Works and water utilities run pumps, fans and compressors that jerk their drives and pull down the supply when switched straight on. They need a floor-standing soft starter control cabinet for one three-phase motor, for indoor plant rooms. It stands with its back to a wall, so fitters reach it only from the front.

With the door shut, the operator must be able to start and stop the motor, read line voltage and motor current, and see whether it is running, stopped or in fault. Only key holders may open the door. A sign across the top names the plant and can be changed. The fitter brings both cables up through the floor. An electrician must be able to change a control fuse without tools, and exchange the starting gear without moving the cabinet.

| Item | Target or limit |
|---|---|
| Number | 600 a year |
| Motor and supply | 30 kW, 60 A; 380 V, 50 Hz, three phases, N and PE |
| Starting | 180 A for 20 s, six times an hour |
| Heat at full speed | at most 80 W |
| Room, shut, with all that stands out | 600 wide, 400 deep, 1,150 mm high |
| Mass | at most 60 kg |
| Surroundings | 0 to 40 °C, IP20 to IEC 60529 |
| Fault current of the supply | 10 kA, contained until cleared |
| Current that persists after a stop | cut off within 0.5 s |
| Door | opens 120° or more and stays open; takes 50 N at its free edge when fully open |
| Touch, door open | no bare phase conductor within reach of the 12 mm test finger |
| Supply cable | 3 x 25 + 2 x 16 mm², 26 mm thick |
| Motor cable | 3 x 25 + 16 mm², 26 mm thick |
| Floor | four M12 anchors |

## Design

**What the duty asks**

Three load cases size the cabinet: 60 A for hours, 180 A for 20 s, and a 10 kA fault with a first peak near 17 kA. The first sets copper and cooling, the second the heat sink, the third the supports of the conductors.

**Decisions**

1. **Keep the running heat under 80 W.** Three thyristor modules lose 70 W each at full load, 210 W together. Even a cabinet that filled the permitted room would miss the heat limit. So a 65 A contactor bypasses the thyristors at full speed, which leaves an estimated 60 W. With the back to the wall, the other 1.25 m² of sheet at 5 W/m²K shed that with a rise of 10 K, so there is no fan to wear out. The bypass joins the motor tabs ahead of the current sensors, so overload protection stays on.

2. **Store the heat of a start.** An estimated 600 W for 20 s is 12 kJ. The finned 6063 sink weighs 1.8 kg: 12,000 / (1.8 x 900) gives 7 K a start. Its fins stand upright and form a chimney with the starter's chassis. Air enters through the bottom flap and 28 floor slots and leaves by 12 louvres in each side wall. These end below the starter's top, so the warmest air stays above them and must cool on the sheet.

3. **Decide which cable climbs.** Both cables arrive at the floor. With the breaker at the bottom, the stiff motor cable would have to climb past the live gear on site. I put breaker, starter and motor bars in one column from the top down, and let three works-fitted 25 mm² wires climb on the right. Both site cables then end low, near their glands. The price is six cleats and an arch of wire over the breaker.

4. **Work only from the front.** Breaker, starter, contactor, fuses and terminals sit on a 400 x 700 mm plate that passes the 410 x 710 mm door opening with 5 mm to spare on each side, and hangs on four M8 studs. Gear fixed straight to the back would have to be wired inside the cabinet. The starter is a unit of its own. Its copper tabs lie in front of the fixed bars, so it lifts off forward once its bolts and leads are undone. The six bypass wires, whose lugs lie in front of the tabs, must still be bent aside; wires in place of the line bars would add three more.

5. **Size the copper at its holes.** The line bars are 15 x 3 mm. At the breaker's 6.6 mm hole, 8.4 x 3 = 25 mm² remains, or 2.4 A/mm² at 60 A, the same as the 25 mm² wires. The bars leave 10 mm between phases at the breaker.

6. **Hold the wires in a fault.** At 17 kA, wires 16 mm apart push with 2 x 10⁻⁷ x 17,000² / 0.016 = 3,600 N/m. Cleats every 130 mm each take about 470 N; the last two, at the arch, hold up to 155 mm of wire, or 560 N. They are 10 mm GPO-3 laminate, which insulates as well. Cable ties would draw the wires together until they touch, 8.7 mm apart, and so nearly double the push.

7. **Stop a motor that will not stop.** A welded contactor, or thyristors shorted in two phases, defeat the starter. If current flows after turn-off, the starter closes its run and fault contacts together, and only that pair fires the breaker's shunt trip.

8. **Cover the copper, but let it be serviced.** Clear polycarbonate hoods stand over the bars. Beside each stands a fixed barrier that carries the crossing wires, so a hood comes off without disturbing them. Their openings are held to 11 mm, below the test finger's 12; those of the neutral bar's cover are wider.

9. **Make a stiff shell from few sheets.** Each side wall is one 1.5 mm DC01 sheet with rear flange, door stile and sealing lip. A moulded cabinet would need a mould a metre long for 600 a year; a bolted frame would add joints to earth and seal. The 300 mm body depth holds 25 mm of back, carriers and plate, the 175 mm starter, and 100 mm for door devices and harness.

10. **Close and hold the door.** The lip squeezes a 10 mm foam strip to 7 mm. A key-locked quarter-turn latch draws the door in by a ramped cam that laps the frame by 10 mm. A slotted stay stops the door at 135°, and its sprung friction washers hold it open. The stay is short of leverage: 50 N at 481 mm from the hinge becomes 360 N at 67 mm. A brace between the door's ribs and a 2.5 mm stiffener behind the sill take that pull.

11. **Give the fitter a plinth.** The floor lies at 120 mm, over the anchors and two M40 glands. A hinged flap opens 65°, and a notched stay props it below the path of the door.

**How the pieces are made at 600 a year**

- Shell, door and brackets: laser cut and bent. Side walls, flap and mounting plate go to the turret press, which forms louvres, vents and thread collars one by one with small tools. The shell is welded, then powder coated.
- Copper: straight bars and tabs are sawn from drawn flat; stepped motor bars and bypass tabs are bent from it. Line bars and waisted line tabs are laser cut from sheet. All are tinned.
- Heat sink: extruded, then milled flat under the modules.
- Cleats, braces and end plates: routed from GPO-3 sheet, so they keep flat outlines and straight holes.
- Guards: routed and bent hot.
- Starter cover and header caps: injection moulded, with draft.
- Header rail: a 6063 extrusion with a groove for the acrylic sign.

**Bought**

80 A breaker (25 kA, with shunt trip), contactor, relay, fuse holders, terminals, thyristor modules, current transformers, meters, lamps, buttons, latch, gasket, glands, insulators, lugs and fasteners.

**Order of assembly**

1. Weld shell and door with their studs and hinges; mask the threads and powder coat.
2. Build the starter: sink, modules, sensors, tabs, chassis, end plates, boards, cover.
3. Fit the plate on the bench: rails, devices, bars, barriers, starter, control wires and bypass wires.
4. Fit the gland plate, hang the plate, then cleat the supply wires. Their arch stands above the plate, so it goes in afterwards.
5. Add earth leads, the neutral bar's cover, shrouds and hoods.
6. Dress the door, hang it, and connect its stay, earth lead and harness.
7. Add flap and header. Test insulation, trips and a loaded start.

**Check against the brief**

- Number: met; the largest tool is the mould for the 280 mm long starter cover.
- Motor and supply: met by rating, contactor 65 A and breaker 80 A for 60 A; at most 2.4 A/mm² in the works' copper.
- Starting: to be tested. The breaker's case stands only 97 mm above the starter's body, in its warm air, so its temperature after six starts an hour must be measured. The control software still has to prove itself on a loaded motor.
- Heat at full speed: estimated at 60 W; to be tested.
- Room: met; 512 mm over the louvres, 335 mm over the lamps, 1,001 mm over the header caps.
- Mass: met by estimate; 47.5 kg plus about 2.4 kg of wire.
- Temperature range: to be tested at 40 °C.
- IP20: met by size; the vent openings are 5 mm wide at most.
- 10 kA fault: to be tested. The breaker clears it, but the thyristors have no fuses of their own and may need changing. Leaving fuses out saves room and heat, but the buyer has yet to agree; if he doesn't, semiconductor fuses must go in ahead of the modules.
- Cut-off after a failed stop: estimated at 0.3 s; to be tested.
- Door angle: met, 135°. Staying open depends on friction; to be tested.
- 50 N on the open door: to be tested. The stay sees only 360 / (10.7 x 2.5) = 13 MPa; the 1.5 mm crown of the brace under the lug's studs is the weak spot, and its bending must be worked out before release.
- Touch: to be tested with the finger. The target would allow a bare neutral bar, but if the supply's neutral breaks, the lamps and coils put 220 V on it. So a clear polycarbonate cover stands over the bar and its lug, one more piece to take off when the cables are connected: two screws, then 22 mm forward and 10 mm down, past the brace of the bypass wires. It keeps a hand off from the front. Its skirts end 31 mm from the plate, to clear the wires, so a finger bent in behind them, or put in from above through the 36 mm wide notch for the control wires, still reaches the bar, and the fitter must know that. The hazard stays open until skirts and notch are closed round the wires to 11 mm.
- Cables: met; two M40 glands for 22 to 32 mm, with lugs and terminals for every core.
- Anchors: met; four 14 mm holes at 380 x 233.5 mm.
- Control fuses: met; their carriers unlatch and come out forward by hand.
- Exchange of the starting gear: met from the front, but both hoods must first come off, the lower one past the door stay's lug, and the six bypass wires must be bent aside.
- Operation with the door shut: met while the breaker is on, by two buttons, two meters and three lamps. Missed after a trip: lamps and voltmeter are fed from behind the breaker, so neither the fault nor the line voltage shows. Voltmeter and yellow lamp need fused feeds from ahead of it, the lamp's through a trip contact that the breaker lacks.
- Key and sign: the latch's key cylinder meets the first. The sign slides out sideways once a header cap is pulled off; the buyer must say whether 493 mm is free beside the cabinet; if not, the sign must be made in shorter lengths.

design.py (build123d, millimetres) builds the pieces and their assembly, and ends with product, the parts list, where each made piece names the folder of its shop programs. Its other words: bodies: what moves as one, the first standing still; joins: how the copies of a body hold; joints: a tree, each at 0 in the pose drawn; after: joints that move first; holds_by: the pair that keeps a setting, or hand, or load; stops: copies that meet at the end of a range; loops: pins that close a linkage; order: each copy with the way it comes from, and how far; show: about six seconds of the product at work; along: threaded on before the wire is fixed; yearly: how many are made in a year; spec: the ratings, loads, sizes and flows of such a product; tools: tool points with their payload; harnesses: wires and cables with their ends, holds and runs, cut to length. Part 1 of 6:

FILE: design.py
"""Soft starter cabinet for one motor of 30 kW: 380 V, 60 A, with a bypass contactor."""

import math

from build123d import *


# ---- Body: y = 0 is its front face. Every bend has an inside radius of one thickness.
WIDTH, DEPTH, HEIGHT = 500, 300, 1000
SHEET = 1.5
BEND = 2 * SHEET  # outside radius
STILE, REAR_FLANGE, TRAY_FLANGE, CORNER_GAP = 45, 25, 20, 0.2
OPENING_LOW, OPENING_HIGH, LIP = 195, 905, 11.5  # door opening and its sealing lip
OPENING_W = WIDTH - 2 * STILE
FRAME_RAIL_L, FRAME_RAIL_H = OPENING_W + 2 * BEND, HEIGHT - OPENING_HIGH
STIFFENER_T, STIFFENER_L, STIFFENER_H, STIFFENER_D = 2.5, 480, 30, 22  # behind the sill
BACK_Y = DEPTH - 2 * SHEET  # inner face of the back
TRAY_W, TRAY_D, TRAY_Y = WIDTH - 2 * SHEET, BACK_Y - SHEET, (BACK_Y + SHEET) / 2
LOUVRES, LOUVRE_PITCH, LOUVRE_LOW = 12, 24, 264  # the lowest one's open edge
LOUVRE_L, LOUVRE_W, LOUVRE_H = 95, 14, 6
FLOOR_Z = 120
FLOOR_SLOTS, FLOOR_SLOT_L, FLOOR_SLOT_W, FLOOR_SLOT_PITCH, FLOOR_SLOT_Y = 28, 60, 5, 14, 85
FOOT_T, FOOT_L, FOOT_W, FOOT_H = 3, 490, 55, 25
ANCHOR_D, ANCHOR_PITCH, ANCHOR_IN = 14, 380, 31  # for M12
CARRIER_L, CARRIER_CROWN, CARRIER_W, CARRIER_H = 386, 32, 64, 20
GLAND_PLATE_W, GLAND_PLATE_D, GLAND_PLATE_T, GLAND_PLATE_AT = 230, 120, 2, (105, 205)
GLAND_WINDOW, GLAND_SCREW_PITCH = (186, 76), (105, 100)
GLAND_THREAD, GLAND_HOLE, GLAND_PITCH, CABLE_D = 40, 40.3, 110, 26  # M40 x 1.5 to EN 60423

# ---- Door
DOOR_W, DOOR_LOW, DOOR_HIGH, DOOR_FRONT, DOOR_FLANGE = 490, 163, 940, 20, 15
DOOR_H, DOOR_Z, DOOR_INSIDE = DOOR_HIGH - DOOR_LOW, (DOOR_HIGH + DOOR_LOW) / 2, SHEET - DOOR_FRONT
RIB_L, RIB_CROWN, RIB_W, RIB_H, RIB_X = 660, 22, 42, 12, 178
BRACE_Z = DOOR_Z - (RIB_L - RIB_W) / 2  # between the ribs' lower ends
GASKET_W, GASKET_T = 12, 10  # free size; the lip squeezes it by 30%, and by 33% with the powder coat
METER, METER_FRONT, METER_WINDOW, METER_X, METER_Z = 80, 12, 70, 80, 815
METER_CUTOUT, METER_BODY, METER_SHOULDER, METER_CAN, METER_BACK = 76, 75, 22, 56, 45
METER_CORNER, METER_BAND, METER_PIVOT = 24, 6, (22, -22)  # black corner, white band before it, pointer's axis
METER_SCREW, METER_STUD_X, METER_CLAMP_T = (29, 31), 14, 1.2
METER_COVER_T, METER_COVER_H, METER_COVER_LAP = 1.5, 22, 8
DIAL_Z, GLASS_Z, SCALE_R, SCALE_TICKS, POINTER_SWING = 4, 9.5, 52, 21, 90
PILOT_HOLE, PILOT_NOTCH_W, PILOT_NOTCH_REACH = 22.3, 3.2, 24.1  # IEC 60947-5-1
PILOT_COAT = 0.3  # the door's holes are cut so much larger, to hold that size once coated
PILOT_THREAD, PILOT_PITCH, LAMP_Z, BUTTON_Z = 22, 80, 695, 612
LAMP_COLLAR, LAMP_LENS, LAMP_FRONT, LAMP_BACK = 29, 26, 13, 42
LAMP_SCREW_X, LAMP_WELL_D, LAMP_WELL = 6, 7.5, 9
BUTTON_BEZEL, BUTTON_D, BUTTON_FRONT, BUTTON_BACK, BUTTON_TRAVEL = 29.5, 22.5, 12, 52, 4
LEGEND_W, LEGEND_DROP, LEGEND_T = 32, 33, 1.5
LABEL_W, LABEL_H, LABEL_DROP = 27, 11, 24
PILOT_PANEL = LEGEND_T + SHEET
LATCH_X, LATCH_Z = 140, 576  # the spindle
LATCH_W, LATCH_L, LATCH_RIM, LATCH_DROP = 32, 92, 4, 21
HANDLE_W, HANDLE_L, HANDLE_FACE, KEY_DROP = 20, 70, 9, 39
HANDLE_DROP = (HANDLE_L - HANDLE_W) / 2
HANDLE_PIN, HANDLE_LIFT, LATCH_TURN = 4.5, 40, 90
TUB_W, TUB_L, TUB_DEPTH, TUB_FLOOR, TUB_PLAY, TUB_SCREWS = 27, 77, 14, 6, 0.7, (-25, -50)
SPINDLE_D, SPINDLE_SQUARE = 12, 8
CAM_T, CAM_W, CAM_HUB, CAM_TAPER, CAM_REACH, CAM_RAMP, CAM_RAMP_ANGLE = 4, 22, 40, 10, 75, 34, 8
CAM_SEAT = DOOR_FRONT + SHEET  # behind the door's face
HINGE_BARREL_D, HINGE_BARREL_L, HINGE_PIN_D, HINGE_WASHER_T = 14, 30, 7.5, 1
LOWER_PIN_L, UPPER_PIN_L, HINGE_PIN_LEAD, HINGE_PIN_TAPER = 22, 17, 4, 20  # the lower pin finds its eye first
HINGE_X, HINGE_Y = -DOOR_W / 2 + SHEET + HINGE_BARREL_D / 2, DOOR_INSIDE + HINGE_BARREL_D / 2
HINGE_ZS = (270, 820)  # top of each eye
HINGE_T, HINGE_EYE, HINGE_H, HINGE_ARM, HINGE_FOOT, CURL = 2.5, 7.8, 65, 12.5, 28, 280
DOOR_SWING = 135  # its stay stops it
DOOR_EARTH = (-135, 430)  # x, z
BODY_EARTHS = [(175, 200), (55, 430)]  # y, z on the left wall
EARTH_SEAT = 7  # each lug lies between two nuts, so far off the sheet
EARTH_TIE_Z = 380  # the door's earth lead is tied on both sides of the hinge
TIE_MOUNT, TIE_MOUNT_H = 20, 5
DOOR_TIES = [(-140, 700), (-108, 655), (-25, 655), (58, 655), (-40, 750), (50, 750)]  # x, z
WALL_TIE, WALL_CLIP = (160, 732), (55, 660)  # y, z on the left wall
DOOR_CLIP = (DOOR_TIES[0][0], 595)
CLIP_D, CLIP_W, CLIP_T, CLIP_HOLE, CLIP_REACH = 12, 10, 1.2, 4.4, 14  # nylon P-clip 12 for M4

# ---- Header
HEADER_H, HEADER_D, HEADER_WALL, HEADER_LIP_LOW, HEADER_LIP_HIGH = 55, 22, 1.5, 5, 3
HEADER_Z = HEIGHT - HEADER_H
CAP_T, CAP_GAP = 3, 0.4
CAP_PLUG, CAP_WALL, CAP_FLOOR, CAP_ROOT = 6, 1.6, 2.7, 0.5
CAP_RIB_D, CAP_GRIP, CAP_LEAD = 3, 0.5, 2  # crush ribs
HEADER_L = WIDTH - 2 * CAP_T
STRIP_T, STRIP_PLAY, STRIP_LIP = 2, 0.5, 1.2
STRIP_GROWTH = 1.5  # room for the acrylic to warm
STRIP_H = HEADER_H - 2 * HEADER_WALL - STRIP_PLAY
HEADER_ROOM = HEADER_D - HEADER_WALL - 2 * STRIP_LIP - STRIP_T - STRIP_PLAY  # behind the strip's groove

# ---- Bottom flap
FLAP_LOW, FLAP_HIGH, FLAP_D, FLAP_T, FLAP_SWING = 2, 132, 20, 1.2, 65  # propped open, it stays under the swinging door
FLAP_H, FLAP_Z = FLAP_HIGH - FLAP_LOW, (FLAP_HIGH + FLAP_LOW) / 2
VENTS, VENT_PITCH, VENT_ROW_PITCH, VENT_L, VENT_W, VENT_H = 30, 11, 46, 30, 5, 3
LEAF_L, LEAF_X, LEAF_T, KNUCKLES, KNUCKLE_Z = 80, 195, 1.5, 5, 156
LEAF_PIN_D, LEAF_PLAY, KNUCKLE_GAP, KNUCKLE_RELIEF, LEAF_DROP = 4, 0.3, 0.4, 4.5, 21
KNUCKLE_Y = -(LEAF_PIN_D + LEAF_PLAY) / 2 - LEAF_T
LEAF_SCREW_PITCH, LEAF_SCREW_Z, LEAF_STUD_Y = 50, 144, -12.5
RAIL_NUT_X, STILE_NUT_X = LEAF_X - LEAF_SCREW_PITCH / 2, LEAF_X + LEAF_SCREW_PITCH / 2
RAIL_NUT_EDGE = OPENING_LOW - LEAF_SCREW_Z
HEADER_SCREW_Z = 972
LEAF_SCREWS = [(s * x, LEAF_SCREW_Z) for x in (RAIL_NUT_X, STILE_NUT_X) for s in (-1, 1)]
HEADER_SCREWS = [(s * x, z) for x, z in ((RAIL_NUT_X, OPENING_HIGH + RAIL_NUT_EDGE), (STILE_NUT_X, HEADER_SCREW_Z)) for s in (-1, 1)]

# ---- Stays of door and flap: each is a slotted link between two shoulder screws
STAY_T, STAY_W, STAY_SLOT, STAY_NOTCH, STAY_OVERRUN = 2.5, 18, 7.3, 5, 8
SHOULDER_D, SHOULDER_L, SHOULDER_HEAD, SHOULDER_THREAD = 7, 3, (11, 2.7), (5, 7)  # DIN 923 M5 x 3
FRICTION_SHOULDER_L, FRICTION_WASHER = 5, (7.2, 16, 1)  # the door's stay slides between two washers: bore, outside, thick
DISC_SPRING = (7.2, 14, 0.35, 0.8)  # DIN 2093 C 14: bore, outside, thick, free height; 0.3 lower it gives 115 N
LUG_T, LUG_W, LUG_FOOT, LUG_REACH, LUG_TIP_R, LUG_STUD_PITCH, LUG_STUD_IN = 5, 50, 40, 20, 9, 28, 30
STAY_Z, DOOR_LUG_X, SILL_LUG_X = BRACE_Z - LUG_STUD_IN - SHOULDER_L / 2, -117, 15
FLAP_STAY_X, FLAP_LUG_Z, STAY_POST_Y, STAY_POST_H, STAY_POST_FOOT = -164.5, 55, 46, 47, 25
DOOR_AXIS, FLAP_AXIS = Axis((HINGE_X, HINGE_Y, HINGE_ZS[0]), (0, 0, -1)), Axis((LEAF_X, KNUCKLE_Y, KNUCKLE_Z), (-1, 0, 0))
DOOR_PIVOT, SILL_PIN = Vector(DOOR_LUG_X, DOOR_INSIDE + RIB_H + LUG_REACH, STAY_Z), Vector(SILL_LUG_X, SHEET + STIFFENER_T + LUG_REACH, STAY_Z)
FLAP_PIVOT, POST_PIN = Vector(FLAP_STAY_X, FLAP_T - FLAP_D + LUG_REACH, FLAP_LUG_Z), Vector(FLAP_STAY_X, STAY_POST_Y, FOOT_T + STAY_POST_H)

# ---- Mounting plate: places are x, z and the height over its face
PLATE_W, PLATE_H, PLATE_T, PLATE_FLANGE, PLATE_Z, PLATE_COLLAR = 400, 700, 2, 15, 550, 1.7
PLATE_Y = BACK_Y - CARRIER_H - PLATE_T
PLATE_STUD_X, CARRIER_ZS = 175, (212, 888)
PLATE_STUDS = [(s * PLATE_STUD_X, z) for z in CARRIER_ZS for s in (-1, 1)]
POWER_X, POLE = 50, 45  # breaker, starter and motor bars stand in one column
PHASES = (-1, 0, 1)
BREAKER_Z, BREAKER_W, BREAKER_H, BREAKER_D, BREAKER_POLE = 822, 76, 130, 70, 25
BREAKER_HOLES, BREAKER_PAD_Y, BREAKER_PAD_H, BREAKER_SEAT = (25, 90), 58, 25, 20
TOGGLE_H, TOGGLE_SWING, SHROUD_T, BAR_SHROUD_REACH, LUG_SHROUD_REACH = 60, 30, 2, 22, 36
CONTACTOR_AT, CONTACTOR_W, CONTACTOR_H, CONTACTOR_D, CONTACTOR_POLE = (-118, 480), 75, 122, 115, 24
CONTACTOR_HOLES, CONTACTOR_EAR, CONTACTOR_MOUTH_H, COIL_MOUTH_H, COIL_X, CONTACTOR_STROKE = (60, 134), 5, 70, 22, 12, 5
DIN_W, DIN_H, DIN_T, DIN_TROUGH, DIN_SLOT, DIN_SLOT_PITCH = 35, 7.5, 1, 27, (15, 5.3), 25  # IEC 60715 TH 35-7.5
DIN_FOOT = 5.5  # a device's back lies so far behind the rail's face
CONTROL_Z, CONTROL_RAIL_X, CONTROL_RAIL_L, CONTROL_RAIL_SCREWS = 780, -87.5, 160, 125
SUPPLY_Z, SUPPLY_X, SUPPLY_RAIL_L, SUPPLY_RAIL_SCREWS = 265, 162, 72, 50
END_STOP_W, TERMINALS, TERMINAL_W, SUPPLY_TERMINAL_W, RELAY_W, FUSE_HOLDER_W = 8, 12, 5.2, 16, 23, 17.8
TERMINAL_L, SUPPLY_TERMINAL_L, RELAY_L, FUSE_HOLDER_L = 48, 60, 72, 80
TERMINAL_MOUTH_H, SUPPLY_MOUTH_H, MOUTH_DEPTH, SCREW_WELL, RELAY_WAYS = 25, 32, 5, 5, (-8.25, -2.75, 2.75, 8.25)
CONTROL_CLAMP = (TERMINAL_L, TERMINAL_MOUTH_H, 3.8, 49.5, 12)  # length, height and size of the mouth, front, screw from the end
SUPPLY_CLAMP = (SUPPLY_TERMINAL_L, SUPPLY_MOUTH_H, 11, 67.5, 15)
FUSE_SHOULDER, RELAY_SHOULDER, RELAY_SEAT, CONTACTOR_SHOULDER = 46, 36, 38, 93
FUSE_CLAMP, RELAY_CLAMP = (FUSE_HOLDER_L, TERMINAL_MOUTH_H, 7, FUSE_SHOULDER, 10), (RELAY_L, TERMINAL_MOUTH_H, 3.8, RELAY_SHOULDER, 9)
CONTACTOR_CLAMP, CONTACTOR_WAYS = (CONTACTOR_H, CONTACTOR_MOUTH_H, 11, CONTACTOR_SHOULDER, 14), [k * CONTACTOR_POLE for k in PHASES]
FUSE_D, FUSE_L, FUSE_H = 10.3, 38, 40  # IEC 60269 10 x 38
ROW_X = -157  # the control row begins
TERMINAL_XS = [ROW_X + TERMINAL_W * (k + 0.5) for k in range(TERMINALS)]
RELAY_X = ROW_X + TERMINALS * TERMINAL_W + RELAY_W / 2
FUSE_XS = [RELAY_X + RELAY_W / 2 + FUSE_HOLDER_W * (k + 0.5) for k in range(3)]
SUPPLY_XS = [SUPPLY_X - k * SUPPLY_TERMINAL_W for k in PHASES]  # L1 on the right, so that the wires arch to the breaker without crossing
END_STOPS = [(ROW_X - END_STOP_W / 2, CONTROL_Z), (FUSE_XS[-1] + (FUSE_HOLDER_W + END_STOP_W) / 2, CONTROL_Z),
             *[(SUPPLY_X + s * (3 * SUPPLY_TERMINAL_W + END_STOP_W) / 2, SUPPLY_Z) for s in (-1, 1)]]
DUCT_W, DUCT_H, DUCT_WALL, DUCT_ROOT, DUCT_SLOT, DUCT_SLOT_PITCH, DUCT_SCREW_IN = 25, 45, 1.2, 10, 6, 12.5, 30
CT_WIRES_Z = 275
PLATE_TIES = [(-135, CT_WIRES_Z), (-65, CT_WIRES_Z), (-74, 575), (-62, 545)]  # two for the meter transformer's wires, one for each of the starter's plugs
LONG_DUCT_L, LONG_DUCT_AT = 540, (-185, 602)
SHORT_DUCT_L, SHORT_DUCT_X, SHORT_DUCT_ZS = 130, -105.5, (700, 860)
# A fault of 10 kA, 17 kA peak, pushes wires that lie 16 apart with 3.6 N a mm: some 500 N on each cleat or brace
CLEAT_T, CLEAT_CAP_H, CLEAT_BORE, CLEAT_SCREW_OUT, CLEAT_END = 10, 12, 8.6, 9, 15  # it nips a wire of 8.7; screw and end from the outer wire
SUPPLY_CLEAT_ZS, BYPASS_CLEAT_ZS, CLEAT_THREAD_L = [345 + 130 * k for k in range(5)], (610, 392), 15
ARCH_CLEAT_AT, STRAP_W, STRAP_SCREW_ZS, STRAP_END = (110, 961), 22, (835, 860), 7
BRACE_BORE, BRACE_EDGE, BRACE_SCREW = 9, 9, 15
BAR_T, BAR_W, LINE_BAR_W, LINE_PALM_W, BAR_END, TAB_END = 3, 20, 15, 18, 10, 7.5
# Tube lugs: stud, palm width, length from the hole, barrel outside and inside. The installer's are to DIN 46235.
WORKS_LUG, MOTOR_LUG, SITE_LUG = (6, 14, 30, 10, 7), (8, 16, 38, 10, 7), (8, 14, 36, 8.5, 5.5)
PALM_T, LUG_H, LUG_SLEEVE_L, LUG_SLEEVE_LAP = 3, 5.5, 20, 6  # the wire's axis over the seat; the sleeve laps its insulation
INSULATOR_H, INSERT_D, INSERT_L, INSULATOR_Z, MOTOR_STUD_Z, MOTOR_STEP_Z = 30, 10, 10.5, 274, 250, 331
LINE_STEP_Z, LINE_JOG = 695, (705, 735)  # the step toward the plate; the side step from 45 to 25 pitch
LINE_TAP_Z = 744
SLEEVE_T, LINE_SLEEVE, MOTOR_SLEEVE = 0.4, (689, 737), (286, 339)  # shrunk onto the bars between these heights
CT_Z, CT_W, CT_H, CT_T, CT_HOLES, CT_FOOT, CT_STUD_X = 306, 60, 79, 30, 72, 3, 15
EARTH_BAR_X, EARTH_BAR_Z, NEUTRAL_BAR_Z, EARTH_BAR_L, EARTH_POST_H = -110, 236, 300, 130, 20  # the neutral core passes over the earth bar
EARTH_BAR_POSTS, EARTH_BAR_STUDS, NEUTRAL_BAR_POSTS, NEUTRAL_BAR_STUD, EARTH_BAR_TAPS = (-55, 55), (8, 30), (-55, 22), 50, (-38, -25, -12)

# ---- Guards over the bare bars, each a hood on posts and a fixed barrier on its left
FINGER_GAP = 11  # no opening admits the 12 mm test finger of IEC 60529, but for those of the neutral bar's cover
GUARD_T, GUARD_SIDES, GUARD_GAP, GUARD_LIP, GUARD_PLAY, GUARD_R = 2, (-40, 129), 5, 8, 0.5, 2
GUARD_VENT_L, GUARD_VENT_W, GUARD_VENT_PITCH, GUARD_VENT_H = 60, 4, 12, 52
POST_D, POST_H, POST_CHAMFER, POST_THREAD, POST_THREAD_L = 12, 138, 0.5, 4, 12
LEFT_POST_X, RIGHT_POST_X = -28, 119
UPPER_GUARD, LOWER_GUARD = (667, 756), (383, 203)  # the end at the starter, the closed end
UPPER_POSTS = [*[(x, 689) for x in (LEFT_POST_X, RIGHT_POST_X)], (RIGHT_POST_X, 746)]
LOWER_POSTS = [(x, z) for x in (LEFT_POST_X, RIGHT_POST_X) for z in (236, 360)]
FUSE_NOTCH_X, FUSE_NOTCH_Z, FUSE_NOTCH_H = -17, 738, 48
UPPER_GAPS = [((GUARD_SIDES[0], FUSE_NOTCH_X), FUSE_NOTCH_H), ((10, 90), 74)]  # in the end skirt: over the fuse holders and the breaker
LOWER_GAPS = [([POWER_X + k * POLE + s * FINGER_GAP / 2 for s in (-1, 1)], 45) for k in PHASES]  # over the motor's cores
NEUTRAL_COVER, NEUTRAL_SKIRT, NEUTRAL_POST_H = ((-180, -42), (249, 314)), 31, 53  # x and z; its skirts end so far from the plate
NEUTRAL_POSTS = [(-160, 259), (-90, 259)]
NEUTRAL_GAPS = [((-153, -117), (300, 315), 42), ((-129, -115), (248, 259), 37), ((-65.5, -54.5), (248, 259), 47)]  # control wires, starter's earth, N core
BARRIER_X, BARRIER_TOP, BARRIER_LAP = GUARD_SIDES[0] + GUARD_T + GUARD_PLAY, POST_H - 3, 12
BARRIER_FOOT, BARRIER_SCREW_OUT, BARRIER_PLAY = 20, 11.5, 1.5  # its flange ends so near the starter's side
UPPER_FEET, LOWER_FEET = {672: -1, 706: 1, 728: 1}, {254: 1, 315: 1, 378: -1}  # z: the side to which it is bent; the one at the flange turns outward
BYPASS_IN_Z, BYPASS_OUT_Z, STARTER_EARTH_Z, FUSE_LEAD_Z, FUSE_LEAD_HS = 719, 331, 345, 717, (50, 61, 72)  # where the wires cross the barriers
FUSE_LEAD_HOLE, SPACER_BORE, SPACER_X, SPACER_W, SPACER_H, SPACER_SCREW_PITCH = 8, 4.8, -11, 26, 79, 14  # each sleeved fuse lead has holes of its own
BYPASS_LUG_TURN, BRACE_H, WIRE_STEP = 30, 104.5, 16  # the bypass lugs lean to the left, and their wires cross the barriers one over the other

# ---- Soft starter unit: about its middle, y up, z out from the plate
STARTER_Z, STARTER_L, STARTER_BODY_L, STARTER_D, STARTER_HOLES = 525, 310, 270, 175, (127, 296)
CHASSIS_W, CHASSIS_H, CHASSIS_T, CHASSIS_STUD = 150, 140, 1.2, (-25, -147)
CHASSIS_INSIDE, EAR_GAP, SINK_PLAY, FIN_LOW = CHASSIS_W - 2 * CHASSIS_T, 112, 0.6, 2.5  # the line bars pass between its upper ears
END_PLATE_T, END_PLATE_SCREWS, TAB_PLAY = 5, 120, 1
SINK_W, SINK_L, SINK_TOP, SINK_BASE = CHASSIS_INSIDE - SINK_PLAY, STARTER_BODY_L - 2 * END_PLATE_T, 50, 10
FINS, FIN_PITCH, FIN_ROOT, FIN_TIP = 10, 15, 3.6, 2
SINK_SCREW_Y, SINK_SCREW_H, SINK_EDGE_THREAD_L, SINK_BLIND_THREAD_L = 90, SINK_TOP - SINK_BASE / 2, 10, 7
MODULE_L, MODULE_W, MODULE_H, MODULE_BASE, MODULE_HOLES, MODULE_PITCH, MODULE_Y = 94, 34, 30, 3, 80, 23, 45  # 34 mm module
MODULE_THREAD, MODULE_THREAD_L = 6, 11  # its three main terminals
GATE_X, GATE_Y, GATE_PITCH, GATE_DECK, OUTPUT_Y = 13.5, 40, 6, 14, MODULE_Y - MODULE_PITCH
GATE_TAB, GATE_PLUG, WAIST_W, WAIST_YS = (2.8, 0.8, 8), (5.4, 11, 18), 11, (32, 52)  # the line tab's waist keeps 6 from the gates' receptacles
GATE_GRIP = 0.1  # a receptacle springs open so far on its tab
TAB_H = SINK_TOP + MODULE_H  # underside of the tabs
BAR_H = TAB_H - BAR_T  # the bars lie behind the tabs, so that the starter lifts off them
LINE_BOLT_Y, MOTOR_JOINT_Y, BYPASS_BOLT_Y, BYPASS_STEP_Y, BYPASS_H = 150, -174, -150, 0, 112
LINE_JOINT_Z, MOTOR_JOINT_Z = STARTER_Z + LINE_BOLT_Y, STARTER_Z + MOTOR_JOINT_Y
SENSOR_Y, SENSOR_W, SENSOR_H, SENSOR_T, SENSOR_HOLES, SENSOR_FOOT = -44, 38, 52, 18, 28, 2
TRANSFORMER_Y, TRANSFORMER_SIZE, TRANSFORMER_HOLES = -96, (68, 57, 22), 90
THERMOSTAT_AT, THERMOSTAT_H, THERMOSTAT_HOLES, THERMOSTAT_EAR = (-POLE / 2, -12), 11, 24, 0.7
BOARD_T, FIRING_BOARD_T, BOARD_HOLE, BOARD_POST = 1.6, 2, 3.2, 75  # the firing board takes the push of fuses and plugs
FIRING_BOARD_W, FIRING_BOARD_ENDS, FIRING_BOARD_Y, FIRING_BOARD_H = 142, (-90, 120), -15, SINK_TOP + BOARD_POST  # its origin lies between its middle screws
FIRING_HOLE_PITCH, FIRING_HOLE_YS = 134, (-85, 0, 115)  # the earthed upper screws stand beyond the 380 V copper
SOCKET_AXIS_H, MAINS_SOCKET_Y, COMMAND_SOCKET_Y = FIRING_BOARD_H + FIRING_BOARD_T + 4.4, -75, -30  # at the board's left edge
GATE_HEADER_X, GATE_HEADER_Y, SENSOR_HEADER_AT, RIBBON_YS = 15, 85, (46, -27), (-91, -16)  # the ribbon's headers: firing board, control board
PRIMARY_HEADER_AT, SECONDARY_HEADER_AT = (-42, -97), (42, -97)
LOOM_Y, LOOM_NOTCH, WINDING_LEAD_Y, CHASSIS_TIE_H = -27, 10, -112, 100  # the inner wires run up the side walls
PLUG_NOTCHES, PLUG_NOTCH_LOW, PLUG_NOTCH_HIGH = {MAINS_SOCKET_Y: 31, COMMAND_SOCKET_Y: 21}, 121, 143  # middle: width
COVER_W, COVER_L, COVER_LOW, COVER_WALL, COVER_R, COVER_EDGE_R, DRAFT = 156.2, 280, 128, 2.5, 5, 3.8, 1
COVER_SCREW_Y, COVER_SCREW_H = 118, 133
CONTROL_BOARD_W, CONTROL_BOARD_L, CONTROL_BOARD_Y, CONTROL_BOARD_HOLES = 100, 100, 12, (90, 90)
DISPLAY_Y, DISPLAY_SIZE, DISPLAY_BEZEL, DISPLAY_HOLES, DISPLAY_LIFT, DISPLAY_PINS_X = 35, (80, 36), (71.3, 24.3), (75, 31), 8, -13  # LCD 1602
KEYPAD_Y, KEYPAD_SIZE, KEY_PITCH, KEY_D, KEY_HOLE = -16, (72, 52), 22, 12, 19  # a ring of free foil lies round each key
FOIL_T, KEY_RISE, KEY_GAP, SWITCH_H = 0.15, 0.3, 0.3, 17  # the switch's stem ends so far under its key; it needs 1.6 N and 0.25 of travel
CONTROL_BOARD_H = STARTER_D + KEY_RISE - KEY_GAP - SWITCH_H - BOARD_T

# ---- Fasteners, by thread
PITCH = {2.5: 0.45, 3: 0.5, 4: 0.7, 5: 0.8, 6: 1, 8: 1.25}
CLEAR = {2.5: 2.9, 3: 3.4, 4: 4.5, 5: 5.5, 6: 6.6, 8: 9}
PAN_HEAD = {2.5: (5, 2.1), 2.9: (5.5, 2.4), 3: (5.6, 2.4), 4: (8, 3.1), 5: (9.5, 3.7), 6: (12, 4.6)}  # ISO 7045: across, high
CAP_HEAD = {4: (7, 3), 5: (8.5, 4), 6: (10, 5)}  # ISO 4762: across, key
HEXAGON = {6: (10, 4)}  # ISO 4017: flats, head
FLANGE_NUT = {3: (5.5, 8), 4: (7, 10), 5: (8, 11.8), 6: (10, 14.2), 8: (13, 17.9)}  # DIN 6923: flats, flange
CONE_WASHER = {4: (4.3, 9, 1), 5: (5.3, 11, 1.2), 6: (6.4, 14, 1.5), 8: (8.4, 18, 2)}  # DIN 6796, pressed flat: bore, outside, thick
CLINCH = {4: (5.4, 7.9, 2), 5: (6.4, 8.7, 2), 6: (8.7, 11, 4)}  # shank, body, high
STUD_FLANGE, STUD_FLANGE_H = {3: 4.5, 4: 5.5, 6: 7.5, 8: 9}, 1  # ISO 13918 PT
STUD_HOLE = {3: 5.5, 6: 8.5, 8: 11}  # clears the flange of a stud that is welded out of place
CABLE_STUD_D, CABLE_STUD_L, CABLE_STUD_HEAD, CABLE_STUD_KNURL = 8, 20, (12.5, 1.8), 8.09

UP, DOWN = (Align.CENTER, Align.CENTER, Align.MIN), (Align.CENTER, Align.CENTER, Align.MAX)


# ================================================================ Shared features

def grid(x, y, pitch_x, pitch_y, across=2, up=2):
    """The points of a hole pattern about (x, y)."""
    return [(x + (i - (across - 1) / 2) * pitch_x, y + (j - (up - 1) / 2) * pitch_y) for i in range(across) for j in range(up)]


def pair(x, y, pitch):
    return grid(x, y, pitch, 0, up=1)


def span(xs, ys, zs):
    """A block between two values on each axis."""
    return Solid.make_box(*(abs(b - a) for a, b in (xs, ys, zs)), Plane((min(xs), min(ys), min(zs))))


def folded(points, t, grown=0):
    """The section of a sheet that lies to the left of a line and is bent at its corners; grown is added all round."""
    line = [Vector(p) for p in points]
    left = [Vector(0, 0, 1).cross(b - a).normalized() * t for a, b in zip(line, line[1:])]
    other = [p + n for p, n in zip(line, [left[0], *((a + b) / (1 + a.dot(b) / t ** 2) for a, b in zip(left, left[1:])), left[-1]])]
    with BuildSketch() as section:
        Polygon(*line, *other[::-1], align=None)
        for k in range(1, len(line) - 1):
            outside, inside = (line[k], other[k]) if left[k - 1].cross(left[k]).Z > 0 else (other[k], line[k])
            fillet(section.vertices().sort_by_distance(outside)[0], 2 * t)
            fillet(section.vertices().sort_by_distance(inside)[0], t)
        if grown:
            offset(amount=grown)
    return section.sketch


def curl(bore, t, start, sweep):
    """The section of a rolled eye about the origin."""
    with BuildSketch() as eye:
        with BuildLine():
            inner = CenterArc((0, 0), bore / 2, start, sweep)
            outer = CenterArc((0, 0), bore / 2 + t, start, sweep)
            Line(inner @ 0, outer @ 0)
            Line(inner @ 1, outer @ 1)
        make_face()
    return eye.sketch


def tray(w, h, depth, t):
    """A sheet with its outer face on z = 0 and four flanges toward -z, which meet corner to corner over a relief."""
    with BuildPart() as part:
        for plane, across, along in ((Plane.XZ, w, h), (Plane.YZ, h, w)):
            section = folded([(across / 2, -depth), (across / 2, 0), (-across / 2, 0), (-across / 2, -depth)], t)
            extrude(plane * section, along / 2 - 2 * t, both=True)
            with BuildSketch(plane):
                with Locations(pair(0, -depth / 2 - t, across - t)):
                    Rectangle(t, depth - 2 * t)
            extrude(amount=along / 2 - t - CORNER_GAP, both=True)
    return part.part


def hat(crown, width, height):
    """The section of a hat stiffener that stands on y = 0."""
    leg, top = crown / 2 - SHEET, height - SHEET
    return folded([(-width / 2, 0), (-leg, 0), (-leg, top), (leg, top), (leg, 0), (width / 2, 0)], SHEET)


def ramp(length, height):
    """A trapezium with sides at 45 degrees that stands on y = 0."""
    with BuildSketch() as section:
        Trapezoid(length, height, 45, align=(Align.CENTER, Align.MIN))
    return section.sketch


def tapped(d, depth):
    """A blind tapped hole toward -z: the thread, then three pitches of core hole and the drill's point."""
    core, end = (d - PITCH[d]) / 2, depth + 3 * PITCH[d]
    with BuildPart() as hole:
        with BuildSketch(Plane.XZ):
            Polygon((0, 0), (0, -end - 0.6 * core), (core, -end), (core, -depth), (d / 2, -depth), (d / 2, 0), align=None)
        revolve(axis=Axis.Z)
    return hole.part


def hexagon(flats, low, high):
    """A hexagon between two heights, with turned corners."""
    with BuildPart() as part:
        with Locations((0, 0, low)):
            Cylinder(0.58 * flats, high - low, align=UP)
        chamfer(part.edges().filter_by(GeomType.CIRCLE), 0.06 * flats)
        with BuildSketch(Plane.XY.offset(low)):
            RegularPolygon(flats / 2, 6, major_radius=False)
        extrude(amount=high - low, mode=Mode.INTERSECT)
    return part.part


# ---- Hole patterns that a piece shares with its screws
GLANDS = pair(*GLAND_PLATE_AT, GLAND_PITCH)
GLAND_SCREWS = grid(*GLAND_PLATE_AT, *GLAND_SCREW_PITCH, across=3)
BREAKER_SCREWS = grid(POWER_X, BREAKER_Z, *BREAKER_HOLES)
BREAKER_PADS = grid(0, 0, BREAKER_POLE, 2 * BREAKER_PAD_Y, across=3)
SHROUD_SCREWS = grid(0, 0, BREAKER_POLE, 2 * BREAKER_PAD_Y)
CONTACTOR_SCREWS = grid(*CONTACTOR_AT, *CONTACTOR_HOLES)
STARTER_SCREWS = grid(POWER_X, STARTER_Z, *STARTER_HOLES)
RAIL_SCREWS = pair(CONTROL_RAIL_X, CONTROL_Z, CONTROL_RAIL_SCREWS) + pair(SUPPLY_X, SUPPLY_Z, SUPPLY_RAIL_SCREWS)
DUCT_SCREWS = (grid(*LONG_DUCT_AT, 0, LONG_DUCT_L / 2 - DUCT_SCREW_IN, across=1, up=3)
               + [p for z in SHORT_DUCT_ZS for p in pair(SHORT_DUCT_X, z, SHORT_DUCT_L - 2 * DUCT_SCREW_IN)])
CLEAT_SCREW_PITCH = 2 * (SUPPLY_TERMINAL_W + CLEAT_SCREW_OUT)
CLEAT_SCREWS = [p for z in SUPPLY_CLEAT_ZS for p in pair(SUPPLY_X, z, CLEAT_SCREW_PITCH)]
BYPASS_CLEAT_SCREWS = [p for z in BYPASS_CLEAT_ZS for p in pair(CONTACTOR_AT[0], z, 2 * (CONTACTOR_POLE + CLEAT_SCREW_OUT))]
STRAP_SCREWS = [(ARCH_CLEAT_AT[0], z) for z in STRAP_SCREW_ZS]
SPACER_SCREWS = grid(SPACER_X, FUSE_LEAD_Z, 0, SPACER_SCREW_PITCH, across=1)
BRACE_SCREWS = grid(-BRACE_SCREW, 0, 0, 2 * WIRE_STEP, across=1)
CT_SCREWS = pair(POWER_X, CT_Z, CT_HOLES)
POLE_XS = [POWER_X + k * POLE for k in PHASES]
INSULATORS = [(x, INSULATOR_Z) for x in POLE_XS] + [(EARTH_BAR_X + x, NEUTRAL_BAR_Z) for x in NEUTRAL_BAR_POSTS]
EARTH_POSTS = [(EARTH_BAR_X + x, EARTH_BAR_Z) for x in EARTH_BAR_POSTS]
PLATE_HOLES = {STUD_HOLE[8]: PLATE_STUDS, CLINCH[6][0]: STARTER_SCREWS, CLEAR[6]: INSULATORS + EARTH_POSTS,
               CLINCH[5][0]: BREAKER_SCREWS + CONTACTOR_SCREWS, CLEAR[4]: UPPER_POSTS + LOWER_POSTS + NEUTRAL_POSTS + BYPASS_CLEAT_SCREWS + SPACER_SCREWS}  # by diameter
BARRIER_SCREWS = [(BARRIER_X + GUARD_T / 2 + side * BARRIER_SCREW_OUT, z) for z, side in (UPPER_FEET | LOWER_FEET).items()]
PLATE_TAPS = RAIL_SCREWS + DUCT_SCREWS + CLEAT_SCREWS + STRAP_SCREWS + CT_SCREWS + BARRIER_SCREWS  # M4
CABLE_STUDS = [*[(x, MOTOR_STUD_Z, INSULATOR_H + BAR_T) for x in POLE_XS], *[(EARTH_BAR_X + x, EARTH_BAR_Z, EARTH_POST_H + BAR_T) for x in EARTH_BAR_STUDS],
               (EARTH_BAR_X + NEUTRAL_BAR_STUD, NEUTRAL_BAR_Z, INSULATOR_H + BAR_T)]  # x, z, the bar's face
BAR_TAPS = [(EARTH_BAR_X + x, z, h + BAR_T) for z, h in ((EARTH_BAR_Z, EARTH_POST_H), (NEUTRAL_BAR_Z, INSULATOR_H)) for x in EARTH_BAR_TAPS]
BAR_SEATS = [(*p, h + BAR_T) for h, places in ((INSULATOR_H, INSULATORS), (EARTH_POST_H, EARTH_POSTS)) for p in places]
LINE_TAPS = grid(POWER_X, LINE_TAP_Z, BREAKER_POLE, 0, across=3, up=1)
BAR_JOINTS = [(x, STARTER_Z + y, low, low + thick)  # x, z, underside, top
              for y, low, thick in ((LINE_BOLT_Y, BAR_H, 2 * BAR_T + PALM_T), (BYPASS_BOLT_Y, BYPASS_H, BAR_T + PALM_T), (MOTOR_JOINT_Y, BAR_H, 2 * BAR_T)) for x in POLE_XS]
MODULE_SCREWS = grid(0, MODULE_Y, POLE, MODULE_HOLES, across=3)
MODULE_TERMINALS = [(k * POLE, MODULE_Y + j * MODULE_PITCH, TAB_H + (2 if j < 0 else 1) * BAR_T) for k in PHASES for j in (-1, 0, 1)]
SENSOR_SCREWS = grid(0, SENSOR_Y, POLE, SENSOR_HOLES, across=3) + pair(0, TRANSFORMER_Y, TRANSFORMER_HOLES)
THERMOSTAT_SCREWS = pair(*THERMOSTAT_AT, THERMOSTAT_HOLES)
SINK_SIDES = [Location((s * SINK_W / 2, y, SINK_SCREW_H), (0, s * 90, 0)) for s in (-1, 1) for y in (-SINK_SCREW_Y, SINK_SCREW_Y)]
SINK_ENDS = [Location((k * END_PLATE_SCREWS / 2, s * SINK_L / 2, SINK_SCREW_H), (-s * 90, 0, 0)) for s in (-1, 1) for k in (-1, 1)]
COVER_SIDES = [Location((s * CHASSIS_INSIDE / 2, y, COVER_SCREW_H), (0, s * 90, 0)) for s in (-1, 1) for y in (-COVER_SCREW_Y, COVER_SCREW_Y)]
CHASSIS_TIES = [Location((s * CHASSIS_INSIDE / 2, y, CHASSIS_TIE_H), (0, -s * 90, 0)) for s, y in ((-1, WINDING_LEAD_Y), (1, WINDING_LEAD_Y), (1, LOOM_Y))]
FIRING_BOARD_HOLES = [p for y in FIRING_HOLE_YS for p in pair(0, y, FIRING_HOLE_PITCH)]
BOARD_POSTS = [(x, FIRING_BOARD_Y + y) for x, y in FIRING_BOARD_HOLES]
DISPLAY_POSTS = pair(0, DISPLAY_Y - DISPLAY_HOLES[1] / 2, DISPLAY_HOLES[0])
KEYS = grid(0, KEYPAD_Y, KEY_PITCH, KEY_PITCH, across=3)
COVER_BOSSES = grid(0, CONTROL_BOARD_Y, *CONTROL_BOARD_HOLES)
LAMPS = grid(0, LAMP_Z, PILOT_PITCH, 0, across=3, up=1)
BUTTONS = pair(0, BUTTON_Z, PILOT_PITCH)
METERS = pair(0, METER_Z, 2 * METER_X)
LUG_STUDS = [Location((s * LUG_STUD_PITCH / 2, -LUG_REACH, -LUG_STUD_IN), (-90, 0, 0)) for s in (-1, 1)]


# ================================================================ Body

def louvre_hood():
    """A louvre's hood on the plane x = 0, open at z = 0, standing out toward -x."""
    with BuildPart() as hood:
        with BuildSketch(Plane.XZ):
            Polygon((0, 0), (0, LOUVRE_W), (-LOUVRE_H, 0), align=None)
        extrude(amount=LOUVRE_L / 2, both=True)
        extrude(Rot(0, 0, 90) * ramp(LOUVRE_L, LOUVRE_H), LOUVRE_W, mode=Mode.INTERSECT)
    return hood.part


def make_left_wall():
    """Origin: the front corner on the floor. Rear flange, wall, stile and sealing lip are one sheet."""
    lip = STILE - SHEET
    louvre_zs = [LOUVRE_LOW + k * LOUVRE_PITCH for k in range(LOUVRES)]
    with BuildPart() as wall:
        extrude(folded([(REAR_FLANGE, DEPTH), (0, DEPTH), (0, 0), (lip, 0), (lip, -LIP)], SHEET), HEIGHT)
        for ends in ((0, OPENING_LOW), (OPENING_HIGH, HEIGHT)):
            add(span((STILE - BEND, STILE), (-LIP, SHEET), ends), mode=Mode.SUBTRACT)
        with Locations([(0, DEPTH / 2, z) for z in louvre_zs]):
            add(louvre_hood())
        with Locations([(SHEET, DEPTH / 2, z) for z in louvre_zs]):
            add(louvre_hood(), mode=Mode.SUBTRACT)
        with BuildSketch(Plane.XZ):  # clinch nuts for flap hinge and header
            with Locations([(WIDTH / 2 - STILE_NUT_X, z) for z in (LEAF_SCREW_Z, HEADER_SCREW_Z)]):
                Circle(CLINCH[4][0] / 2)
        extrude(amount=-SHEET, mode=Mode.SUBTRACT)
    return wall.part


def make_right_wall():
    with BuildPart() as wall:
        add(make_left_wall())
        mirror(about=Plane.YZ, mode=Mode.REPLACE)
    return wall.part


def make_back_panel():
    with BuildPart() as panel:
        Box(WIDTH - 2 * BEND, HEIGHT, SHEET, align=DOWN)
    return panel.part


def make_roof():
    with BuildPart() as roof:
        add(tray(TRAY_W, TRAY_D, TRAY_FLANGE, SHEET))
    return roof.part


def make_floor():
    with BuildPart() as floor:
        add(tray(TRAY_W, TRAY_D, TRAY_FLANGE, SHEET))
        with BuildSketch(Plane((0, -TRAY_Y, 0))):
            with Locations(grid(0, FLOOR_SLOT_Y, FLOOR_SLOT_PITCH, 0, FLOOR_SLOTS, 1)):
                SlotOverall(FLOOR_SLOT_L, FLOOR_SLOT_W, rotation=90)
            with Locations(GLAND_PLATE_AT):
                RectangleRounded(*GLAND_WINDOW, 6)
            with Locations(GLAND_SCREWS):
                Circle(CLINCH[5][0] / 2)
        extrude(amount=-SHEET, mode=Mode.SUBTRACT)
    return floor.part


def make_frame_rail():
    """Lintel and sill. Origin: the middle of the opening's edge, on the body's front face."""
    with BuildPart() as rail:
        extrude(Plane.YZ * folded([(0, FRAME_RAIL_H), (0, SHEET), (-LIP, SHEET)], SHEET), FRAME_RAIL_L / 2, both=True)
        with BuildSketch(Plane.XZ):  # clinch nuts
            with Locations(pair(0, RAIL_NUT_EDGE, 2 * RAIL_NUT_X)):
                Circle(CLINCH[4][0] / 2)
        extrude(amount=-SHEET, mode=Mode.SUBTRACT)
    return rail.part


def make_sill_stiffener():
    """Leads the pull of the door's stay into both stiles. Origin: the middle of its upper front edge."""
    with BuildPart() as stiffener:
        extrude(Plane.YZ * folded([(0, 0), (0, -STIFFENER_H), (STIFFENER_D, -STIFFENER_H)], STIFFENER_T), STIFFENER_L / 2, both=True)
    return stiffener.part


def make_foot_angle():
    with BuildPart() as foot:
        extrude(Plane.YZ * folded([(0, FOOT_H), (0, 0), (FOOT_W, 0)], FOOT_T), FOOT_L / 2, both=True)
        with Locations(pair(0, ANCHOR_IN, ANCHOR_PITCH)):
            Hole(ANCHOR_D / 2)
    return foot.part


def make_plate_carrier():
    with BuildPart() as carrier:
        extrude(Plane.YZ * hat(CARRIER_CROWN, CARRIER_W, CARRIER_H), CARRIER_L / 2, both=True)
    return carrier.part


def make_gland_plate():
    with BuildPart() as plate:
        with BuildSketch():
            RectangleRounded(GLAND_PLATE_W, GLAND_PLATE_D, 5)
        extrude(amount=GLAND_PLATE_T)
        with Locations(pair(0, 0, GLAND_PITCH)):
            Hole(GLAND_HOLE / 2)
        with GridLocations(*GLAND_SCREW_PITCH, 3, 2):
            Hole(CLEAR[5] / 2)
    return plate.part


def make_cable_gland():
    """M40 x 1.5 with its sealing ring on z = 0, the dome nut toward +z."""
    with BuildPart() as gland:
        Cylinder(GLAND_THREAD / 2, 14, align=DOWN)
        Cylinder(25, 46, align=UP)
        fillet(gland.edges().sort_by(Axis.Z)[-1], 8)
        add(hexagon(53, 1, 11))
        add(hexagon(53, 12, 29))
        Hole(CABLE_D / 2)
        Cylinder(16, 60, mode=Mode.SUBTRACT)
    return gland.part


def make_gland_locknut():
    with BuildPart() as nut:
        add(hexagon(50, 0, 9.5))
        Hole(GLAND_THREAD / 2)
    return nut.part


# ================================================================ Header

def make_header_rail():
    """An extruded channel, open to the front, whose lips hold the sign strip. Origin: its lower rear edge."""
    groove = -HEADER_D + STRIP_LIP + (STRIP_T + STRIP_PLAY) / 2
    with BuildPart() as rail:
        with BuildSketch(Plane.YZ):
            with Locations((-HEADER_D / 2, HEADER_H / 2)):
                RectangleRounded(HEADER_D, HEADER_H, 0.5)
            with Locations((-HEADER_WALL, HEADER_H / 2)):
                Rectangle(HEADER_ROOM, HEADER_H - 2 * HEADER_WALL, align=(Align.MAX, Align.CENTER), mode=Mode.SUBTRACT)
            with Locations((groove, HEADER_H / 2)):
                Rectangle(STRIP_T + STRIP_PLAY, HEADER_H - 2 * HEADER_WALL, mode=Mode.SUBTRACT)
            with Locations((-HEADER_WALL, HEADER_LIP_LOW)):
                Rectangle(HEADER_D, HEADER_H - HEADER_LIP_LOW - HEADER_LIP_HIGH, align=(Align.MAX, Align.MIN), mode=Mode.SUBTRACT)
        extrude(amount=HEADER_L / 2, both=True)
        with BuildSketch(Plane.XZ):
            with Locations([(x, z - HEADER_Z) for x, z in HEADER_SCREWS]):
                Circle(CLEAR[5] / 2)
        extrude(amount=HEADER_WALL, mode=Mode.SUBTRACT)
    return rail.part


def make_sign_strip():
    with BuildPart() as strip:
        Box(HEADER_L - STRIP_GROWTH, STRIP_H, STRIP_T, align=DOWN)
    return strip.part


def make_header_cap():
    """Origin: the middle of its rear edge, on the rail's end; the hollow plug points to +z and grips by a rib in each corner."""
    root = Plane((0, -HEADER_WALL - HEADER_ROOM / 2, 0))
    long, wide = HEADER_H - 2 * HEADER_WALL - 2 * CAP_ROOT, HEADER_ROOM - 0.6
    with BuildPart() as cap:
        with BuildSketch():
            with Locations((0, -CAP_GAP)):
                RectangleRounded(HEADER_H + 1, HEADER_D + 1 - CAP_GAP, 1, align=(Align.CENTER, Align.MAX))
        extrude(amount=-CAP_T, taper=DRAFT)
        fillet(cap.edges().group_by(Axis.Z)[0], 0.6)
        with BuildSketch(root):
            RectangleRounded(long, wide, CAP_WALL + 0.7)
        extrude(amount=CAP_PLUG, taper=DRAFT)
        fillet(cap.faces().filter_by(Plane.XY).sort_by(Axis.Z)[1].inner_wires()[0].edges(), CAP_ROOT)
        with BuildSketch(root):
            with GridLocations(HEADER_H - 2 * HEADER_WALL + CAP_GRIP - CAP_RIB_D, HEADER_ROOM + CAP_GRIP - CAP_RIB_D, 2, 2):
                Circle(CAP_RIB_D / 2)
        extrude(amount=CAP_PLUG, taper=CAP_LEAD)
        with BuildSketch(root.offset(CAP_FLOOR - CAP_T)):
            RectangleRounded(long - 2 * CAP_WALL, wide - 2 * CAP_WALL, 0.7)
        extrude(amount=CAP_PLUG + CAP_T, taper=-DRAFT, mode=Mode.SUBTRACT)
        fillet(cap.faces().filter_by(Plane.XY).sort_by(Axis.Z)[1].edges(), CAP_ROOT)
    return cap.part


# ================================================================ Bottom flap

def make_flap():
    """Origin: the middle of its face. Each vent is a bridge, slit along both sides."""
    with BuildPart() as bridge:
        extrude(Plane.YZ * ramp(VENT_L, VENT_H), VENT_W / 2, both=True)
    with BuildPart() as flap:
        add(tray(WIDTH, FLAP_H, FLAP_D, FLAP_T))
        with GridLocations(VENT_PITCH, VENT_ROW_PITCH, VENTS, 2):
            add(bridge.part)
            with Locations((0, 0, -FLAP_T)):
                add(bridge.part, mode=Mode.SUBTRACT)
        with BuildSketch(Plane.XZ.offset(-FLAP_H / 2)):  # for the hinges' studs
            with Locations([(x, -FLAP_D - LEAF_STUD_Y) for x, _ in LEAF_SCREWS]):
                Circle(STUD_HOLE[3] / 2)
        extrude(amount=FLAP_T, mode=Mode.SUBTRACT)
    return flap.part


def knuckle_gaps(places):
    """The room for the other leaf's knuckles, counted from the middle one."""
    step = LEAF_L / KNUCKLES
    return [span(((k - 0.5) * step - KNUCKLE_GAP / 2, (k + 0.5) * step + KNUCKLE_GAP / 2), (-KNUCKLE_RELIEF, KNUCKLE_RELIEF), (-KNUCKLE_RELIEF, KNUCKLE_RELIEF))
            for k in places]


def make_sill_leaf():
    """The flap hinge's fixed leaf, about its pin."""
    with BuildPart() as leaf:
        with BuildSketch(Plane.YZ):
            add(curl(LEAF_PIN_D + LEAF_PLAY, LEAF_T, 0, CURL))
            with Locations((-KNUCKLE_Y - LEAF_T, 0)):
                Rectangle(LEAF_T, LEAF_DROP, align=(Align.MIN, Align.MAX))
        extrude(amount=LEAF_L / 2, both=True)
        add(knuckle_gaps((-1, 1)), mode=Mode.SUBTRACT)
        with Locations(Plane.XZ):
            with Locations(pair(0, LEAF_SCREW_Z - KNUCKLE_Z, LEAF_SCREW_PITCH)):
                Hole(CLEAR[4] / 2)
    return leaf.part


def make_flap_leaf():
    """The flap hinge's cranked leaf, about its pin; its foot lies on the flap's top flange."""
    front, foot = -LEAF_PIN_D / 2 - FLAP_T, FLAP_HIGH + FLAP_T - KNUCKLE_Z
    with BuildPart() as leaf:
        with BuildSketch(Plane.YZ):
            add(curl(LEAF_PIN_D, FLAP_T, 180 - CURL, CURL))
            add(folded([(front, 0), (front, foot), (-FLAP_D - KNUCKLE_Y + FLAP_T, foot)], FLAP_T))
        extrude(amount=LEAF_L / 2, both=True)
        add(knuckle_gaps((-2, 0, 2)), mode=Mode.SUBTRACT)
    return leaf.part


def make_flap_pin():
    with BuildPart() as pin:
        Cylinder(LEAF_PIN_D / 2, LEAF_L, rotation=(0, 90, 0))
    return pin.part

# ================================================================ Door

def make_door():
    """Origin: the middle of its face."""
    with BuildPart() as door:
        add(tray(DOOR_W, DOOR_H, DOOR_FLANGE, SHEET))
        with BuildSketch(Plane((0, -DOOR_Z, 0))):
            with Locations(METERS):
                Rectangle(METER_CUTOUT, METER_CUTOUT)
            with Locations(LAMPS):
                Circle((PILOT_HOLE + PILOT_COAT) / 2)
            with Locations(BUTTONS):
                add(pilot_hole(PILOT_COAT))
            with Locations((LATCH_X, LATCH_Z - HANDLE_DROP)):
                SlotOverall(TUB_L + TUB_PLAY, TUB_W + TUB_PLAY, rotation=90)
        extrude(amount=-SHEET, mode=Mode.SUBTRACT)
    return door.part


def pilot_hole(over=0):
    """The 22 mm hole of IEC 60947-5-1, with its notch."""
    with BuildSketch() as hole:
        Circle((PILOT_HOLE + over) / 2)
        Rectangle(PILOT_NOTCH_W + over, PILOT_NOTCH_REACH + (over - PILOT_HOLE) / 2, align=(Align.CENTER, Align.MIN))
    return hole.sketch


def make_door_rib():
    with BuildPart() as rib:
        extrude(Plane.XZ * hat(RIB_CROWN, RIB_W, RIB_H), RIB_L / 2, both=True)
    return rib.part


def make_door_brace():
    """The ribs' section. Its ends are coped over their flanges and welded to their webs."""
    with BuildPart() as brace:
        extrude(Plane.YZ * hat(RIB_CROWN, RIB_W, RIB_H), RIB_X - RIB_CROWN / 2, both=True)
        with Locations(pair(0, 0, 2 * RIB_X)):
            Box(RIB_W + 1, RIB_W, BEND + 0.5, align=UP, mode=Mode.SUBTRACT)
    return brace.part


def make_hinge_leaf():
    """A swan neck with a rolled eye, welded to the stile. Origin: the top of the eye."""
    arm = -HINGE_EYE / 2 - HINGE_T
    leg, foot = HINGE_ARM + HINGE_T, -HINGE_Y - HINGE_T
    with BuildPart() as leaf:
        with BuildSketch():
            add(curl(HINGE_EYE, HINGE_T, 270 - CURL, CURL))
            add(folded([(0, arm), (leg, arm), (leg, foot), (HINGE_FOOT, foot)], HINGE_T))
        extrude(amount=-HINGE_H)
    return leaf.part


def hinge_pin(length):
    """Its barrel is welded into the door's corner; the pin drops into the leaf's eye."""
    with BuildPart() as pin:
        Cylinder(HINGE_BARREL_D / 2, HINGE_BARREL_L, align=UP)
        Cylinder(HINGE_PIN_D / 2, length - HINGE_PIN_LEAD, align=DOWN)
        extrude(pin.faces().sort_by(Axis.Z)[0], HINGE_PIN_LEAD, taper=HINGE_PIN_TAPER)
    return pin.part


def make_lower_hinge_pin():
    return hinge_pin(LOWER_PIN_L)


def make_upper_hinge_pin():
    return hinge_pin(UPPER_PIN_L)


def make_door_gasket():
    # Four lengths of strip that butt at the corners, drawn as one frame
    across, high = OPENING_W + SHEET, OPENING_HIGH - OPENING_LOW + SHEET
    with BuildPart() as gasket:
        with BuildSketch():
            Rectangle(across + GASKET_W, high + GASKET_W)
            Rectangle(across - GASKET_W, high - GASKET_W, mode=Mode.SUBTRACT)
        extrude(amount=-GASKET_T)
    return gasket.part


def make_tie_mount():
    with BuildPart() as mount:
        Box(TIE_MOUNT, TIE_MOUNT, 1.5, align=UP)
        Box(9, 9, TIE_MOUNT_H, align=UP)
        with Locations((0, 0, 1.5)):
            Box(5, 9, 2, align=UP, mode=Mode.SUBTRACT)
            Box(9, 5, 2, align=UP, mode=Mode.SUBTRACT)
    return mount.part
